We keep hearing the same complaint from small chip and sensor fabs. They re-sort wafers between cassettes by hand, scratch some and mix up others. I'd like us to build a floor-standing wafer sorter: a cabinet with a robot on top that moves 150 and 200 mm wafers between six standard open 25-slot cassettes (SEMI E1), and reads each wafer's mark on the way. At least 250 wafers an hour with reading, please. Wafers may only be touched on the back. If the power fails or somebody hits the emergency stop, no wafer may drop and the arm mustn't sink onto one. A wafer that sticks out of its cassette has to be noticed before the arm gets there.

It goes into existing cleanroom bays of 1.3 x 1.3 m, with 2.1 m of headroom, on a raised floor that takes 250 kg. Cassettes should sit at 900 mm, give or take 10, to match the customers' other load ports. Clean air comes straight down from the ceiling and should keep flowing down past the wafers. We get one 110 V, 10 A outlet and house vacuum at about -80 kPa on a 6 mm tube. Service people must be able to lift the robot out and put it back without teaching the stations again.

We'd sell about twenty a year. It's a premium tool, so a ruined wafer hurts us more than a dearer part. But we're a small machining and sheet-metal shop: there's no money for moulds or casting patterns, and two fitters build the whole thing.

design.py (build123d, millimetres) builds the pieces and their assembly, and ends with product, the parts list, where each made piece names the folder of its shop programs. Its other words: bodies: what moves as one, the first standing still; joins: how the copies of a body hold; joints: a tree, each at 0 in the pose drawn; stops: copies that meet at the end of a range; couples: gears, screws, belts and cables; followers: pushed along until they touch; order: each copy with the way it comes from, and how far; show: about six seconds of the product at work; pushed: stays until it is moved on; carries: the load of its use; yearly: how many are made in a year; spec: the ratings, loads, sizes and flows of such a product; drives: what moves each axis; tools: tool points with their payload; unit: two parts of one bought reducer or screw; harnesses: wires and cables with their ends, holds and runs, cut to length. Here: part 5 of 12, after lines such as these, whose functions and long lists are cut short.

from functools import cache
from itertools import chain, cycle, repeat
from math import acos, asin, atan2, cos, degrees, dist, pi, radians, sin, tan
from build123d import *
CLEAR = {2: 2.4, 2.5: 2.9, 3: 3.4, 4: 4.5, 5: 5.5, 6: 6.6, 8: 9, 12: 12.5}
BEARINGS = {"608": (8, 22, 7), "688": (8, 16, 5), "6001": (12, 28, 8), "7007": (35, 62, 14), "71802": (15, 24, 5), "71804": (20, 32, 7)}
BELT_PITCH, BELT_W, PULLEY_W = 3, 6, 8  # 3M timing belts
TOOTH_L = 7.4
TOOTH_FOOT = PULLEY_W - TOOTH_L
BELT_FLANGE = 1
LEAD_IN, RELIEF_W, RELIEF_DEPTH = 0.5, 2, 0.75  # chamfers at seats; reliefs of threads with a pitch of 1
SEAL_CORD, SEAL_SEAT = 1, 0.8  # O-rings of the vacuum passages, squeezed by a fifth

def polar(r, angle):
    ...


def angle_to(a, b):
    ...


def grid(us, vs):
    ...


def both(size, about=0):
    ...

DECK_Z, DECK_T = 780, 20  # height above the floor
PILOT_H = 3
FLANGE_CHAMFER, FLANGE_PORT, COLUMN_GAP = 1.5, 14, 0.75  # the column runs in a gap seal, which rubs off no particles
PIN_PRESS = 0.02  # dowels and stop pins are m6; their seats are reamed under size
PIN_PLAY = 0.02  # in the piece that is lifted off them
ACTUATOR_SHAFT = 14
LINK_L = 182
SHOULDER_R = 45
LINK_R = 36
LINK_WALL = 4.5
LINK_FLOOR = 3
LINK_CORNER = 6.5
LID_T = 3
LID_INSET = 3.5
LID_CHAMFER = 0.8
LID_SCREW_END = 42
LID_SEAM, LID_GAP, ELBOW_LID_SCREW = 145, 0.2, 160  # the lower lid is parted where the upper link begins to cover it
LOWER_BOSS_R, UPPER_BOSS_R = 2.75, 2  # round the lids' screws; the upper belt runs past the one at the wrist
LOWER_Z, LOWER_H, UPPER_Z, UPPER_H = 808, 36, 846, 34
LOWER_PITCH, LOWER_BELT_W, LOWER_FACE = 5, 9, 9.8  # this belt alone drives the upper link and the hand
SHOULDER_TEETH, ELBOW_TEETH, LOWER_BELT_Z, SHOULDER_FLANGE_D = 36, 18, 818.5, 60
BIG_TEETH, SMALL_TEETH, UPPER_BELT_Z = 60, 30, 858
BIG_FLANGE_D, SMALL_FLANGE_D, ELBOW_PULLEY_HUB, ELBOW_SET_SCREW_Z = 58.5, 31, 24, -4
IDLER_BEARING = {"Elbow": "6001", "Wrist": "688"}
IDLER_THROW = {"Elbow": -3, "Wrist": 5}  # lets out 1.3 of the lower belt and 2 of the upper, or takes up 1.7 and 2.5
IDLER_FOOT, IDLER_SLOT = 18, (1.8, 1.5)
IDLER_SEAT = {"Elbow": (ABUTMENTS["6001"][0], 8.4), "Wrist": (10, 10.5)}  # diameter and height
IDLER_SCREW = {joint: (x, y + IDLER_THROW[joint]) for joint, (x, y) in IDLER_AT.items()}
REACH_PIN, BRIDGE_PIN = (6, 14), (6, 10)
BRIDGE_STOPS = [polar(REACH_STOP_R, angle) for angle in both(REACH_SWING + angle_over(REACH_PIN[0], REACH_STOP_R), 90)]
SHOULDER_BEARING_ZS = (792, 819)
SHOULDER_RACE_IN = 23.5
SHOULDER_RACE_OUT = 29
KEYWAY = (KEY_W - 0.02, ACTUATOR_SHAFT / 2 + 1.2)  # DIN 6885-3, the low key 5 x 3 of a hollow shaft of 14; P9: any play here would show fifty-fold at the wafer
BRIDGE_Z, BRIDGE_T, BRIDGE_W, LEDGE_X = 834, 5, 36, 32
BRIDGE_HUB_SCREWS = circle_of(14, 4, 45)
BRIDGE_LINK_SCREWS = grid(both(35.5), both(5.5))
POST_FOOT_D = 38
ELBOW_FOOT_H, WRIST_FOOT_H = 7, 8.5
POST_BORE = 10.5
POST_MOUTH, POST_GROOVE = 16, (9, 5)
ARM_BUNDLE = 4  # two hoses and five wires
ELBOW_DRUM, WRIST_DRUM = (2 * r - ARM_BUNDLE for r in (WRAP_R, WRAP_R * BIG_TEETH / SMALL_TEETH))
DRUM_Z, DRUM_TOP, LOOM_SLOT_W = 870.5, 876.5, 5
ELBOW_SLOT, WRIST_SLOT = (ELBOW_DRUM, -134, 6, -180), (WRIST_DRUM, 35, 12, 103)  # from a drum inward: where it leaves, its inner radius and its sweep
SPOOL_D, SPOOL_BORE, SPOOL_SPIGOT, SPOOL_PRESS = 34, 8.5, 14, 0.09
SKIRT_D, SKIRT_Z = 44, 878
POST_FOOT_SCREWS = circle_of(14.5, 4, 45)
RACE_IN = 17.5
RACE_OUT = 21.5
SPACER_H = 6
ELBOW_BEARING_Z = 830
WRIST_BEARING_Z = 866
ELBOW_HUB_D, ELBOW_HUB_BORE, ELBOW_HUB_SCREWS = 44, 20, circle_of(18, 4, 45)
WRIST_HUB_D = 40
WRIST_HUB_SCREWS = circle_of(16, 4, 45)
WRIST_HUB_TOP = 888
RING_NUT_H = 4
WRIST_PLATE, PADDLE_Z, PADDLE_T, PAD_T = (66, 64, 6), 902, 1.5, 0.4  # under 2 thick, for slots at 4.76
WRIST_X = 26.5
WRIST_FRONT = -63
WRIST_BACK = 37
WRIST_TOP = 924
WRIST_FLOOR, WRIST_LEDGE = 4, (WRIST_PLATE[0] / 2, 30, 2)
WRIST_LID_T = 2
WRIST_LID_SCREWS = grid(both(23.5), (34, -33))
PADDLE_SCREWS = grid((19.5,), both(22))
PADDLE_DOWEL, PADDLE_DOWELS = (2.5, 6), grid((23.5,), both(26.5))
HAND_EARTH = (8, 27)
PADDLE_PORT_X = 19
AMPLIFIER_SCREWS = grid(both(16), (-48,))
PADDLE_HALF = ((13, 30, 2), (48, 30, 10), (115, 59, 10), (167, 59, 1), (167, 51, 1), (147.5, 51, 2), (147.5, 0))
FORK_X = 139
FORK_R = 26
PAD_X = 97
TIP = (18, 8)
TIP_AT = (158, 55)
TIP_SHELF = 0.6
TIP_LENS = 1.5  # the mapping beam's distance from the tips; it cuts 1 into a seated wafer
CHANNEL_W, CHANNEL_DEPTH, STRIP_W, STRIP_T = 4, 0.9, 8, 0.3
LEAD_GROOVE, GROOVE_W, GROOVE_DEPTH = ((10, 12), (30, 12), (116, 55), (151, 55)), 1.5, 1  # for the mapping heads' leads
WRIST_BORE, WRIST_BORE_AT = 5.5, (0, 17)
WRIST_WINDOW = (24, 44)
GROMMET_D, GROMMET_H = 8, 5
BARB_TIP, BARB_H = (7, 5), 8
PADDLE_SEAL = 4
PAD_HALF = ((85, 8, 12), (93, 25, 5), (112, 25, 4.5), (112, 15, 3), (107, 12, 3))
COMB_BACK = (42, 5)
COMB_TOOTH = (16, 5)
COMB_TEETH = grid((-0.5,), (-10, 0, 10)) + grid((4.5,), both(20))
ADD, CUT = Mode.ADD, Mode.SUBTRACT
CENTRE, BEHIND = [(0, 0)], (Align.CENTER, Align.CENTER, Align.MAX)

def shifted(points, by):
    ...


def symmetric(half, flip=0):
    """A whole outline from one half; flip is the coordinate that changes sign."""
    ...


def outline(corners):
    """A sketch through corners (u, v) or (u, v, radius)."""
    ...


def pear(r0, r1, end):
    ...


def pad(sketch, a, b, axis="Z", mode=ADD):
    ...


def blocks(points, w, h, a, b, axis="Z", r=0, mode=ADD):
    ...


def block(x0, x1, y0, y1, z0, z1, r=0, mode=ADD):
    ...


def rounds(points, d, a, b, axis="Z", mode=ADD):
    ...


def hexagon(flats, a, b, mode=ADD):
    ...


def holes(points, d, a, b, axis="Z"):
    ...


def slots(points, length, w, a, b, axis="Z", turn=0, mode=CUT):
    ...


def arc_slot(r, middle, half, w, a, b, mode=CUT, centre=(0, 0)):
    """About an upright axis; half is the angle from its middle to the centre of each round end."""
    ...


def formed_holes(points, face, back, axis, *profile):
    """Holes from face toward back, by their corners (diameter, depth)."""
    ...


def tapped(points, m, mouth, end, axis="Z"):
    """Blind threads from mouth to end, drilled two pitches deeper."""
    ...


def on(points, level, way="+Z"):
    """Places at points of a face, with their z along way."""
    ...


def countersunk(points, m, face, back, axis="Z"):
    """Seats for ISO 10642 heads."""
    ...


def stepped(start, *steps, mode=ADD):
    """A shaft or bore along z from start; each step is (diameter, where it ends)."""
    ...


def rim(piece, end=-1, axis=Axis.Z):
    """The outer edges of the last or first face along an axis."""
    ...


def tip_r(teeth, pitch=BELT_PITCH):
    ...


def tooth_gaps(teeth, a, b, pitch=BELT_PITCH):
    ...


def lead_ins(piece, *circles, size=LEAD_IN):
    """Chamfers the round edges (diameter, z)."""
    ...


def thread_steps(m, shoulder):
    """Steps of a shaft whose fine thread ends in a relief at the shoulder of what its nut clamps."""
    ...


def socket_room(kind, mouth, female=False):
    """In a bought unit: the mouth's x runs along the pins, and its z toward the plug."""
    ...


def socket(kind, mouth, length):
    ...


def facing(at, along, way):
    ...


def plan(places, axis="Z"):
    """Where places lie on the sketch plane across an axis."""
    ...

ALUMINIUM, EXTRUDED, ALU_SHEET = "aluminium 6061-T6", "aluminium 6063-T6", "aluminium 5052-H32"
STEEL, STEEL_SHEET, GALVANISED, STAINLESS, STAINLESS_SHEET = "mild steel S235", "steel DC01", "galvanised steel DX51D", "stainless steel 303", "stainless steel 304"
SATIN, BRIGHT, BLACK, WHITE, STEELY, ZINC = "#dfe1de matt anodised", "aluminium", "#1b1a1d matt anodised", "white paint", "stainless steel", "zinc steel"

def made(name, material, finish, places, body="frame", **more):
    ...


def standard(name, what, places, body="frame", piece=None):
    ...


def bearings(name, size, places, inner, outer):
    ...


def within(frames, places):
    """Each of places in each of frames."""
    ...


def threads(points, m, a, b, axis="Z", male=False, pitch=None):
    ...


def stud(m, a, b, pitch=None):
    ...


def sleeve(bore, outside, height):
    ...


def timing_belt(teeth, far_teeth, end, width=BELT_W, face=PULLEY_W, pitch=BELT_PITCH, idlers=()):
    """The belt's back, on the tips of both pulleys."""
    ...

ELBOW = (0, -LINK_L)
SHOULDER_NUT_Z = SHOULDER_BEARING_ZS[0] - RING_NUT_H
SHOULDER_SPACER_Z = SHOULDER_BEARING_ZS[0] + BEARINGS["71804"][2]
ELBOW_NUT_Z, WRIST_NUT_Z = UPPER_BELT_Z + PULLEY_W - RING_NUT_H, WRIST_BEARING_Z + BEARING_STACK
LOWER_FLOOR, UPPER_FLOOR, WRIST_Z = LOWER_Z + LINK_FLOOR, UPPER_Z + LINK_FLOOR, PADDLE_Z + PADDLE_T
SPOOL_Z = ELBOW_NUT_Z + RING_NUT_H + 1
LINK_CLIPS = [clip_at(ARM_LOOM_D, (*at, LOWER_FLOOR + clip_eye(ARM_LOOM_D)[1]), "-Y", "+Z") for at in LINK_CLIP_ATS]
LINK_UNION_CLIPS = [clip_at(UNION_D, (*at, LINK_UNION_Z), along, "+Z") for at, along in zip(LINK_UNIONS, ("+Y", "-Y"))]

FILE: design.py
def lid_screws(r):
    """Round a link whose inner end has the radius r."""
    rows = [LID_SCREW_END, LINK_L - LID_SCREW_END] + [ELBOW_LID_SCREW] * (r == SHOULDER_R)
    flanks = [(side * (r + (LINK_R - r) * along / LINK_L - LID_INSET), -along) for side in (-1, 1) for along in rows]
    return [(0, r - LID_INSET), (0, LID_INSET - LINK_L - LINK_R), *flanks]


def link_pocket(r, boss_r):
    with BuildSketch() as pocket:
        add(pear(r - LINK_WALL, LINK_R - LINK_WALL, ELBOW))
        with Locations(*lid_screws(r)):
            Circle(boss_r, mode=CUT)
        fillet([v for v in pocket.vertices() if any(dist((v.X, v.Y), p) < 3 for p in lid_screws(r))], LINK_CORNER)
    return pocket.sketch


def link_tub(r, height, pocket, joint):
    top = height - LID_T
    pad(pear(r, LINK_R, ELBOW), 0, top)
    pad(pocket, LINK_FLOOR, top, mode=CUT)
    tapped(lid_screws(r), 2, top, top - 6.5)
    countersunk([IDLER_SCREW[joint]], 3, 0, LINK_FLOOR)


def make_lower_link():
    pocket = link_pocket(SHOULDER_R, LOWER_BOSS_R)
    with BuildSketch() as between_ledges:
        add(pocket)
        for side in (-1, 1):
            add(outline([(side * LEDGE_X, 30), (side * LEDGE_X, -12, 6), (side * SHOULDER_R, -30), (side * SHOULDER_R, 30)]), mode=CUT)
        fillet([v for v in between_ledges.vertices() if abs(v.X) > LEDGE_X - 1 and 17 < abs(v.Y) < 28], LINK_CORNER)
    with BuildPart() as piece:
        link_tub(SHOULDER_R, LOWER_H, between_ledges.sketch, "Elbow")
        pad(pocket, BRIDGE_Z - LOWER_Z, LOWER_H, mode=CUT)  # the bridge lies on the two ledges
        tapped(BRIDGE_LINK_SCREWS, 3, BRIDGE_Z - LOWER_Z, BRIDGE_Z - LOWER_Z - 8)
        holes(CENTRE, SHOULDER_FLANGE_D + 2 * COLUMN_GAP, 0, LINK_FLOOR)
        holes(plan(LINK_CLIPS + LINK_UNION_CLIPS), 3, 0, LINK_FLOOR)
        countersunk(shifted(POST_FOOT_SCREWS, ELBOW), 3, 0, LINK_FLOOR)
    return piece.part


def make_upper_link():
    pocket = link_pocket(LINK_R, UPPER_BOSS_R)
    with BuildPart() as piece:
        link_tub(LINK_R, UPPER_H, pocket, "Wrist")
        holes([ELBOW], RACE_OUT, 0, LINK_FLOOR)
        holes(shifted(ELBOW_HUB_SCREWS, ELBOW), CLEAR[3], 0, LINK_FLOOR)
        countersunk(POST_FOOT_SCREWS, 3, 0, LINK_FLOOR)
    return piece.part


def link_lid(r, hub_at, hub_d, less=None):
    with BuildPart() as piece:
        pad(pear(r, LINK_R, ELBOW), 0, LID_T)
        if less:
            block(*both(2 * r), *less, 0, LID_T, mode=CUT)
        chamfer(rim(piece), LID_CHAMFER)
        holes([hub_at], hub_d + 1, 0, LID_T)
        countersunk(lid_screws(r), 2, LID_T, 0)
    return piece.part


def make_lower_lid():
    """Lifts off with the arm reached out, and shows belt and idler."""
    return link_lid(SHOULDER_R, ELBOW, ELBOW_HUB_D, less=(-2 * LINK_L, -LID_SEAM))


def make_elbow_lid():
    return link_lid(SHOULDER_R, ELBOW, ELBOW_HUB_D, less=(-LID_SEAM - LID_GAP, LINK_L))


def make_upper_lid():
    return link_lid(LINK_R, (0, 0), SKIRT_D)


def make_shoulder_shaft():
    """z = 0 is the face under the bridge."""
    d, _, width = BEARINGS["71804"]
    end, seat, head = SHOULDER_NUT_Z - 2 - BRIDGE_Z, SHOULDER_BEARING_ZS[1] + width - BRIDGE_Z, -BRIDGE_T
    with BuildPart() as piece:
        stepped(end, *thread_steps(d, SHOULDER_BEARING_ZS[0] - BRIDGE_Z), (d, seat), (SHOULDER_RACE_IN, head), (BRIDGE_W, 0))
        holes(CENTRE, ACTUATOR_SHAFT, end, 0)
        lead_ins(piece, (d, end), (ACTUATOR_SHAFT, end), size=0.7)
        lead_ins(piece, (ACTUATOR_SHAFT, 0), size=3.5)  # the loom bends over this mouth
        block(0, KEYWAY[1], *both(KEYWAY[0] / 2), end, 0, mode=CUT)
        holes(BRIDGE_HUB_SCREWS, 3, head, 0)
    return piece.part


def make_shoulder_inner_spacer():
    return sleeve(BEARINGS["71804"][0] + 0.1, SHOULDER_RACE_IN, SHOULDER_BEARING_ZS[1] - SHOULDER_SPACER_Z)


def make_shoulder_outer_spacer():
    return sleeve(SHOULDER_RACE_OUT, BEARINGS["71804"][1] - 0.1, SHOULDER_BEARING_ZS[1] - SHOULDER_SPACER_Z)


def make_shoulder_sleeve():
    """The motor's pilot presses it against the lower outer ring."""
    return sleeve(SHOULDER_RACE_OUT, BEARINGS["71804"][1] - 0.1, SHOULDER_BEARING_ZS[0] - DECK_Z - PILOT_H)


def ring_nut(m, d, nose):
    with BuildPart() as piece:
        stepped(0, (nose, 0.5), (d, RING_NUT_H))
        holes(CENTRE, m, 0, RING_NUT_H)
        block(-d, d, -1.5, 1.5, RING_NUT_H - 1, RING_NUT_H, mode=CUT)
    return piece.part


def make_shoulder_nut():
    return ring_nut(BEARINGS["71804"][0], SHOULDER_RACE_OUT - 2, SHOULDER_RACE_IN)


def make_post_nut():
    return ring_nut(BEARINGS["71802"][0], RACE_OUT - 1, RACE_IN)


def make_bridge():
    """Carries the lower link on the shoulder shaft, over the fixed pulley."""
    with BuildPart() as piece:
        rounds(CENTRE, 2 * (SHOULDER_R - LINK_WALL) - 0.2, 0, BRIDGE_T)
        blocks(CENTRE, 2 * SHOULDER_R, BRIDGE_W, 0, BRIDGE_T, mode=Mode.INTERSECT)
        slots([(0, -15)], 40, 10, 0, BRIDGE_T, turn=90)  # way for the hoses
        countersunk(BRIDGE_HUB_SCREWS + BRIDGE_LINK_SCREWS, 3, BRIDGE_T, 0)
        holes(BRIDGE_STOPS, BRIDGE_PIN[0] - PIN_PRESS, 0, BRIDGE_T)
    return piece.part


def hollow_post(foot, seat, nut):
    d, top = BEARINGS["71802"][0], nut + RING_NUT_H + 1
    with BuildPart() as piece:
        stepped(0, (POST_FOOT_D, foot), (RACE_IN, seat), *thread_steps(d, nut), (d, top))
        holes(CENTRE, POST_BORE, 0, top)
        lead_ins(piece, (d, top), (POST_BORE, top), size=0.7)
        holes(POST_FOOT_SCREWS, 3, 0, foot)
    return piece.part


def make_elbow_post():
    """The loom enters by a groove under the foot, and lies still in the flared mouth and the bore."""
    w, h = POST_GROOVE
    with BuildPart() as piece:
        add(hollow_post(ELBOW_FOOT_H, ELBOW_BEARING_Z - LOWER_FLOOR, ELBOW_NUT_Z - LOWER_FLOOR))
        formed_holes(CENTRE, 0, h, "Z", (POST_MOUTH, 0), (POST_MOUTH, h), (POST_BORE, h + (POST_MOUTH - POST_BORE) / 2))
        block(*both(w / 2), 0, POST_FOOT_D, 0, h, mode=CUT)
    return piece.part


def make_wrist_post():
    return hollow_post(WRIST_FOOT_H, WRIST_BEARING_Z - UPPER_FLOOR, WRIST_NUT_Z - UPPER_FLOOR)


def slot_centre(drum, start, nose, _):
    return polar(drum / 2 - nose, start)


def loom_slot(slot, a, b):
    """Leaves a drum on its tangent, and leads the loom inward."""
    _, start, nose, sweep = slot
    arc_slot(nose + LOOM_SLOT_W / 2, start + sweep / 2, abs(sweep) / 2, LOOM_SLOT_W, a, b, centre=slot_centre(*slot))


def make_elbow_spool():
    """Pressed into the post's top, with its slot toward the link's -x side; z = 0 is under its flange."""
    floor, top, spigot = DRUM_Z - SPOOL_Z, DRUM_TOP - SPOOL_Z, POST_BORE + SPOOL_PRESS
    with BuildPart() as piece:
        stepped(-SPOOL_SPIGOT, (spigot, 0), (SPOOL_D, floor), (ELBOW_DRUM, top))
        holes(CENTRE, SPOOL_BORE, -SPOOL_SPIGOT, top)
        lead_ins(piece, (spigot, -SPOOL_SPIGOT), size=0.4)
        loom_slot(ELBOW_SLOT, floor, top)
        fillet(piece.edges().filter_by(Axis.Z).sort_by_distance((*polar(ELBOW_DRUM / 2, ELBOW_SLOT[1] - 70), top))[0], 0.6)  # the slot's outer lip
    return piece.part


def make_inner_spacer():
    return sleeve(BEARINGS["71802"][0] + 0.1, RACE_IN, SPACER_H)


def make_outer_spacer():
    return sleeve(RACE_OUT, BEARINGS["71802"][1] - 0.1, SPACER_H)


def toothed_hub(teeth, d, seat, top, screws, flange=(), pitch=BELT_PITCH, face=TOOTH_L, bore=RACE_OUT):
    """The belt is guided from above here, and from below at its other pulley."""
    with BuildPart() as piece:
        stepped(0, (2 * tip_r(teeth, pitch), face), *flange, (d, top))
        stepped(0, (bore, seat), (BEARINGS["71802"][1], top), mode=CUT)
        lead_ins(piece, (BEARINGS["71802"][1], top))
        tapped(screws, 3, top, top - 9)
        tooth_gaps(teeth, 0, face, pitch)
    return piece.part


def make_elbow_hub():
    return toothed_hub(ELBOW_TEETH, ELBOW_HUB_D, ELBOW_BEARING_Z - LOWER_BELT_Z, UPPER_Z - LOWER_BELT_Z, ELBOW_HUB_SCREWS, pitch=LOWER_PITCH, face=LOWER_FACE, bore=ELBOW_HUB_BORE)


def make_wrist_hub():
    """Above its flange it is the loom's drum."""
    floor, drum, top = (z - UPPER_BELT_Z for z in (DRUM_Z, DRUM_TOP, WRIST_HUB_TOP))
    with BuildPart() as piece:
        add(toothed_hub(BIG_TEETH, WRIST_HUB_D, WRIST_BEARING_Z - UPPER_BELT_Z, top, WRIST_HUB_SCREWS, [(BIG_FLANGE_D, floor), (WRIST_DRUM, drum)]))
        loom_slot(WRIST_SLOT, floor, top)
    return piece.part


def make_elbow_pulley():
    foot = UPPER_Z - UPPER_BELT_Z
    with BuildPart() as piece:
        stepped(foot, (RACE_IN, -7.5), (ELBOW_PULLEY_HUB, -BELT_FLANGE), (SMALL_FLANGE_D, TOOTH_FOOT), (2 * tip_r(SMALL_TEETH), PULLEY_W))
        stepped(foot, (BEARINGS["71802"][0], PULLEY_W - RING_NUT_H), (RACE_OUT, PULLEY_W), mode=CUT)  # the nut lies sunk, under the spool
        holes([(0, ELBOW_SET_SCREW_Z)], 3, 0, ELBOW_PULLEY_HUB / 2 + 1, "Y")
        tooth_gaps(SMALL_TEETH, TOOTH_FOOT, PULLEY_W)
    return piece.part


def make_lower_belt():
    return timing_belt(SHOULDER_TEETH, ELBOW_TEETH, ELBOW, LOWER_BELT_W, LOWER_FACE, LOWER_PITCH, idlers=["Elbow"])


def make_upper_belt():
    return timing_belt(BIG_TEETH, SMALL_TEETH, ELBOW, idlers=["Wrist"])


def make_idler_post(joint):
    """An eccentric: turned about its screw, it presses its bearing into the belt's back."""
    (bore, _, width), (seat_d, seat) = BEARINGS[IDLER_BEARING[joint]], IDLER_SEAT[joint]
    (w, depth), top = IDLER_SLOT, seat + width + IDLER_SLOT[1]
    with BuildPart() as piece:
        stepped(0, (IDLER_FOOT, seat - 2), (seat_d, seat), (bore + 0.005, top))  # k5
        lead_ins(piece, (bore + 0.005, top), size=0.3)
        blocks(CENTRE, IDLER_FOOT, w, top - depth, top, mode=CUT)  # a screwdriver turns it from above
        tapped([(0, IDLER_THROW[joint])], 3, 0, 8)
    return piece.part


PADDLES = [Pos(0, 0, PADDLE_Z) * Rot(0, 0, angle) for angle in (0, 180)]
PADDLE_BOLTS, PADDLE_PORTS = plan(within(PADDLES, on(PADDLE_SCREWS, 0))), grid(both(PADDLE_PORT_X), (0,))
PADDLE_PINS = plan(within(PADDLES, on(PADDLE_DOWELS, 0)))


def make_wrist_plate():
    """z = 0 is the paddles' seat; the spigot holds the wrist bearings down, and the skirt covers the loom's slot in the hub."""
    w, length, t = WRIST_PLATE
    hub, race, skirt = (z - PADDLE_Z for z in (WRIST_HUB_TOP, WRIST_NUT_Z, SKIRT_Z))
    with BuildPart() as piece:
        blocks(CENTRE, w, length, -t, 0, r=3)
        rounds(CENTRE, SKIRT_D, skirt, -t)
        holes(CENTRE, WRIST_HUB_D + 0.5, skirt, hub)
        rounds(CENTRE, BEARINGS["71802"][1] - 0.05, race, hub)
        holes(CENTRE, RACE_OUT, race, hub)
        formed_holes([WRIST_BORE_AT], 0, hub, "Z", (GROMMET_D, 0), (GROMMET_D, GROMMET_H), (WRIST_BORE, GROMMET_H), (WRIST_BORE, -hub))
        countersunk(WRIST_HUB_SCREWS, 3, 0, hub)
        holes(PADDLE_BOLTS, 3, -t, 0)
        holes(PADDLE_PINS, PADDLE_DOWEL[0] - PIN_PRESS, -t, 0)
    return piece.part


def make_wrist_grommet():
    return sleeve(ARM_BUNDLE, GROMMET_D + 0.4, GROMMET_H)


CHANNEL_AT, CHANNEL_L = [((PADDLE_PORT_X + PAD_X) / 2, 0)], PAD_X - PADDLE_PORT_X


def make_paddle():
    """Its root and the pad's seat are masked from the anodising, so that the pad is earthed through the wrist block."""
    t = PADDLE_T
    with BuildPart() as piece:
        pad(outline(symmetric(PADDLE_HALF, flip=1)), 0, t)
        slots([(FORK_X + FORK_R, 0)], 4 * FORK_R, 2 * FORK_R, 0, t)  # passes the chuck
        blocks(grid(TIP_AT[:1], both(TIP_AT[1])), TIP[0], TIP[1] + 2, TIP_SHELF, t, mode=CUT)
        slots(CHANNEL_AT, CHANNEL_L + STRIP_W, STRIP_W, 0, STRIP_T)
        slots(CHANNEL_AT, CHANNEL_L + CHANNEL_W, CHANNEL_W, 0, CHANNEL_DEPTH)
        for side in (-1, 1):
            way = [(x, side * y) for x, y in LEAD_GROOVE]
            for a, b in zip(way, way[1:]):
                slots([((a[0] + b[0]) / 2, (a[1] + b[1]) / 2)], dist(a, b) + GROOVE_W, GROOVE_W, 0, GROOVE_DEPTH, turn=angle_to(a, b))
        holes(grid((PADDLE_PORT_X, PAD_X), (0,)), 2, 0, t)
        holes(PADDLE_SCREWS, 3.2, 0, t)
        holes(PADDLE_DOWELS, PADDLE_DOWEL[0] + PIN_PLAY, 0, t)
    return piece.part


def make_channel_strip():
    with BuildPart() as piece:
        slots(CENTRE, CHANNEL_L + STRIP_W - 0.3, STRIP_W - 0.3, 0, STRIP_T, mode=ADD)
    return piece.part


def make_vacuum_pad():
    """The land that seals on the wafer's back, round a comb-shaped pocket."""
    with BuildPart() as piece:
        pad(outline([(x - PAD_X, *rest) for x, *rest in symmetric(PAD_HALF, flip=1)]), 0, PAD_T)
        slots(CENTRE, *COMB_BACK, 0, PAD_T, turn=90)
        slots(COMB_TEETH, *COMB_TOOTH, 0, PAD_T)
    return piece.part


def make_mapping_head():
    """Bonded level with the pad, so that a wafer lies flat on the three before the vacuum grips."""
    h = PADDLE_T + PAD_T - TIP_SHELF
    with BuildPart() as piece:
        blocks(CENTRE, *TIP, 0, h, r=1)
        blocks(grid((TIP[0] / 2 - TIP_LENS,), both(TIP[1] / 2)), 0.8, 0.4, 0.35, h - 0.35, mode=CUT)  # apertures
        block(-TIP[0] / 2, 2 - TIP[0] / 2, -0.6, 0.6, 0.05 - TIP_SHELF, 0)  # the lead's outlet lies in the groove
    return piece.part

def make_wrist_block():
    h, (x, y, ledge) = WRIST_TOP - WRIST_Z, WRIST_LEDGE
    with BuildPart() as piece:
        block(*both(WRIST_X), WRIST_FRONT, WRIST_BACK, 0, h, r=2)
        block(*both(x), *both(y), 0, ledge, r=2)  # clamps the paddles out to the edge of their seat
        fillet([edge for edge in piece.edges().filter_by(Axis.Z) if dist((abs(edge.center().X), abs(edge.center().Y)), (WRIST_X, y)) < 0.1], 3.2)
        block(*both(WRIST_X - 6), WRIST_FRONT + 3, WRIST_BACK - 3, WRIST_FLOOR, h, r=3.2, mode=CUT)
        block(*both(WRIST_X - 3), -28, 28, WRIST_FLOOR, h, r=3.2, mode=CUT)
        blocks(CENTRE, *WRIST_WINDOW, 0, WRIST_FLOOR, r=3.5, mode=CUT)
        holes(PADDLE_BOLTS, CLEAR[3], 0, WRIST_FLOOR)
        holes([*PADDLE_PORTS, HAND_EARTH], 3, 0, WRIST_FLOOR)
        holes(PADDLE_PORTS, PADDLE_SEAL + 2 * SEAL_CORD, 0, SEAL_SEAT)
        holes(AMPLIFIER_SCREWS, 2, 0, WRIST_FLOOR)
        tapped(WRIST_LID_SCREWS, 2, h, h - 6)
    return piece.part


def make_wrist_lid():
    with BuildPart() as piece:
        block(*both(WRIST_X), WRIST_FRONT, WRIST_BACK, 0, WRIST_LID_T, r=2)
        countersunk(WRIST_LID_SCREWS, 2, WRIST_LID_T, 0)
    return piece.part


def make_hose_barb():
    """The banjo's body, with its two gaskets: it stays still while its hollow screw is turned."""
    reach, z = BARB_TIP
    with BuildPart() as piece:
        rounds(CENTRE, 5.5, 0, BARB_H)
        rounds([(0, z)], 1.8, 0, reach, "Y")
        stepped(0, (3.05, z - 1.5), (4.2, z + 1.5), (3.05, BARB_H), mode=CUT)
        holes([(0, z)], 1.1, 0, reach, "Y")
    return piece.part


def make_barb_screw():
    """z = 0 is the face under its head."""
    port = BARB_TIP[1] - BARB_H
    with BuildPart() as piece:
        stepped(-BARB_H - 3, (3, 0), (5.5, 2.5))
        hexagon(2.5, 0.8, 2.5, CUT)
        holes(CENTRE, 1.4, -BARB_H - 3, port + 1)
        holes([(0, port)], 1.2, -2, 2, "Y")
    return piece.part


AMPLIFIER_MOUTH, HEAD_MOUTHS = facing((0, 12, 8), "+X", "+Y"), [facing((x, 10, z), "+X", "+Y") for x, z in grid(both(9), (5, 10))]


def make_mapping_amplifier():
    with BuildPart() as piece:
        blocks(CENTRE, 38, 20, 0, 2, r=2)
        blocks(CENTRE, 26, 20, 2, 13, r=1)
        socket("JST GH 4", AMPLIFIER_MOUTH, 5)
        for mouth in HEAD_MOUTHS:
            socket_room("JST SH 2", mouth)
        holes([(x, 0) for x, _ in AMPLIFIER_SCREWS], CLEAR[2], 0, 2)
    return piece.part


def nut_thread(m):
    return threads(CENTRE, m, 0, RING_NUT_H, pitch=1)


BANJO = "banjo barb M3 for 2 mm tube"
made("Shoulder shaft", STAINLESS, STEELY, Pos(0, 0, BRIDGE_Z), "lower link", threads=stud(20, SHOULDER_BEARING_ZS[0] - RELIEF_W / 2 - BRIDGE_Z, SHOULDER_NUT_Z - 2 - BRIDGE_Z, 1))
bearings("Shoulder bearing", "71804", [on(CENTRE, z + BEARINGS["71804"][2], "-Z")[0] for z in SHOULDER_BEARING_ZS], "lower link", "column")
made("Shoulder inner spacer", STAINLESS, STEELY, Pos(0, 0, SHOULDER_SPACER_Z), "lower link")
made("Shoulder outer spacer", STAINLESS, STEELY, Pos(0, 0, SHOULDER_SPACER_Z), "column")
made("Shoulder sleeve", STAINLESS, STEELY, Pos(0, 0, DECK_Z + PILOT_H), "column")
made("Shoulder nut", STAINLESS, STEELY, on(CENTRE, SHOULDER_BEARING_ZS[0], "-Z"), "lower link", threads=nut_thread(20))
made("Lower link", ALUMINIUM, SATIN, Pos(0, 0, LOWER_Z), "lower link")
made("Bridge", ALUMINIUM, BRIGHT, Pos(0, 0, BRIDGE_Z), "lower link")
standard("Bridge screw", "ISO10642 M3x10", on(BRIDGE_HUB_SCREWS + BRIDGE_LINK_SCREWS, BRIDGE_Z + BRIDGE_T), "lower link")
standard("Bridge stop pin", "ISO2338 6x10", on(BRIDGE_STOPS, BRIDGE_Z + BRIDGE_T, "-Z"), "lower link")
made("Lower lid", ALUMINIUM, SATIN, Pos(0, 0, LOWER_Z + LOWER_H - LID_T), "lower link")
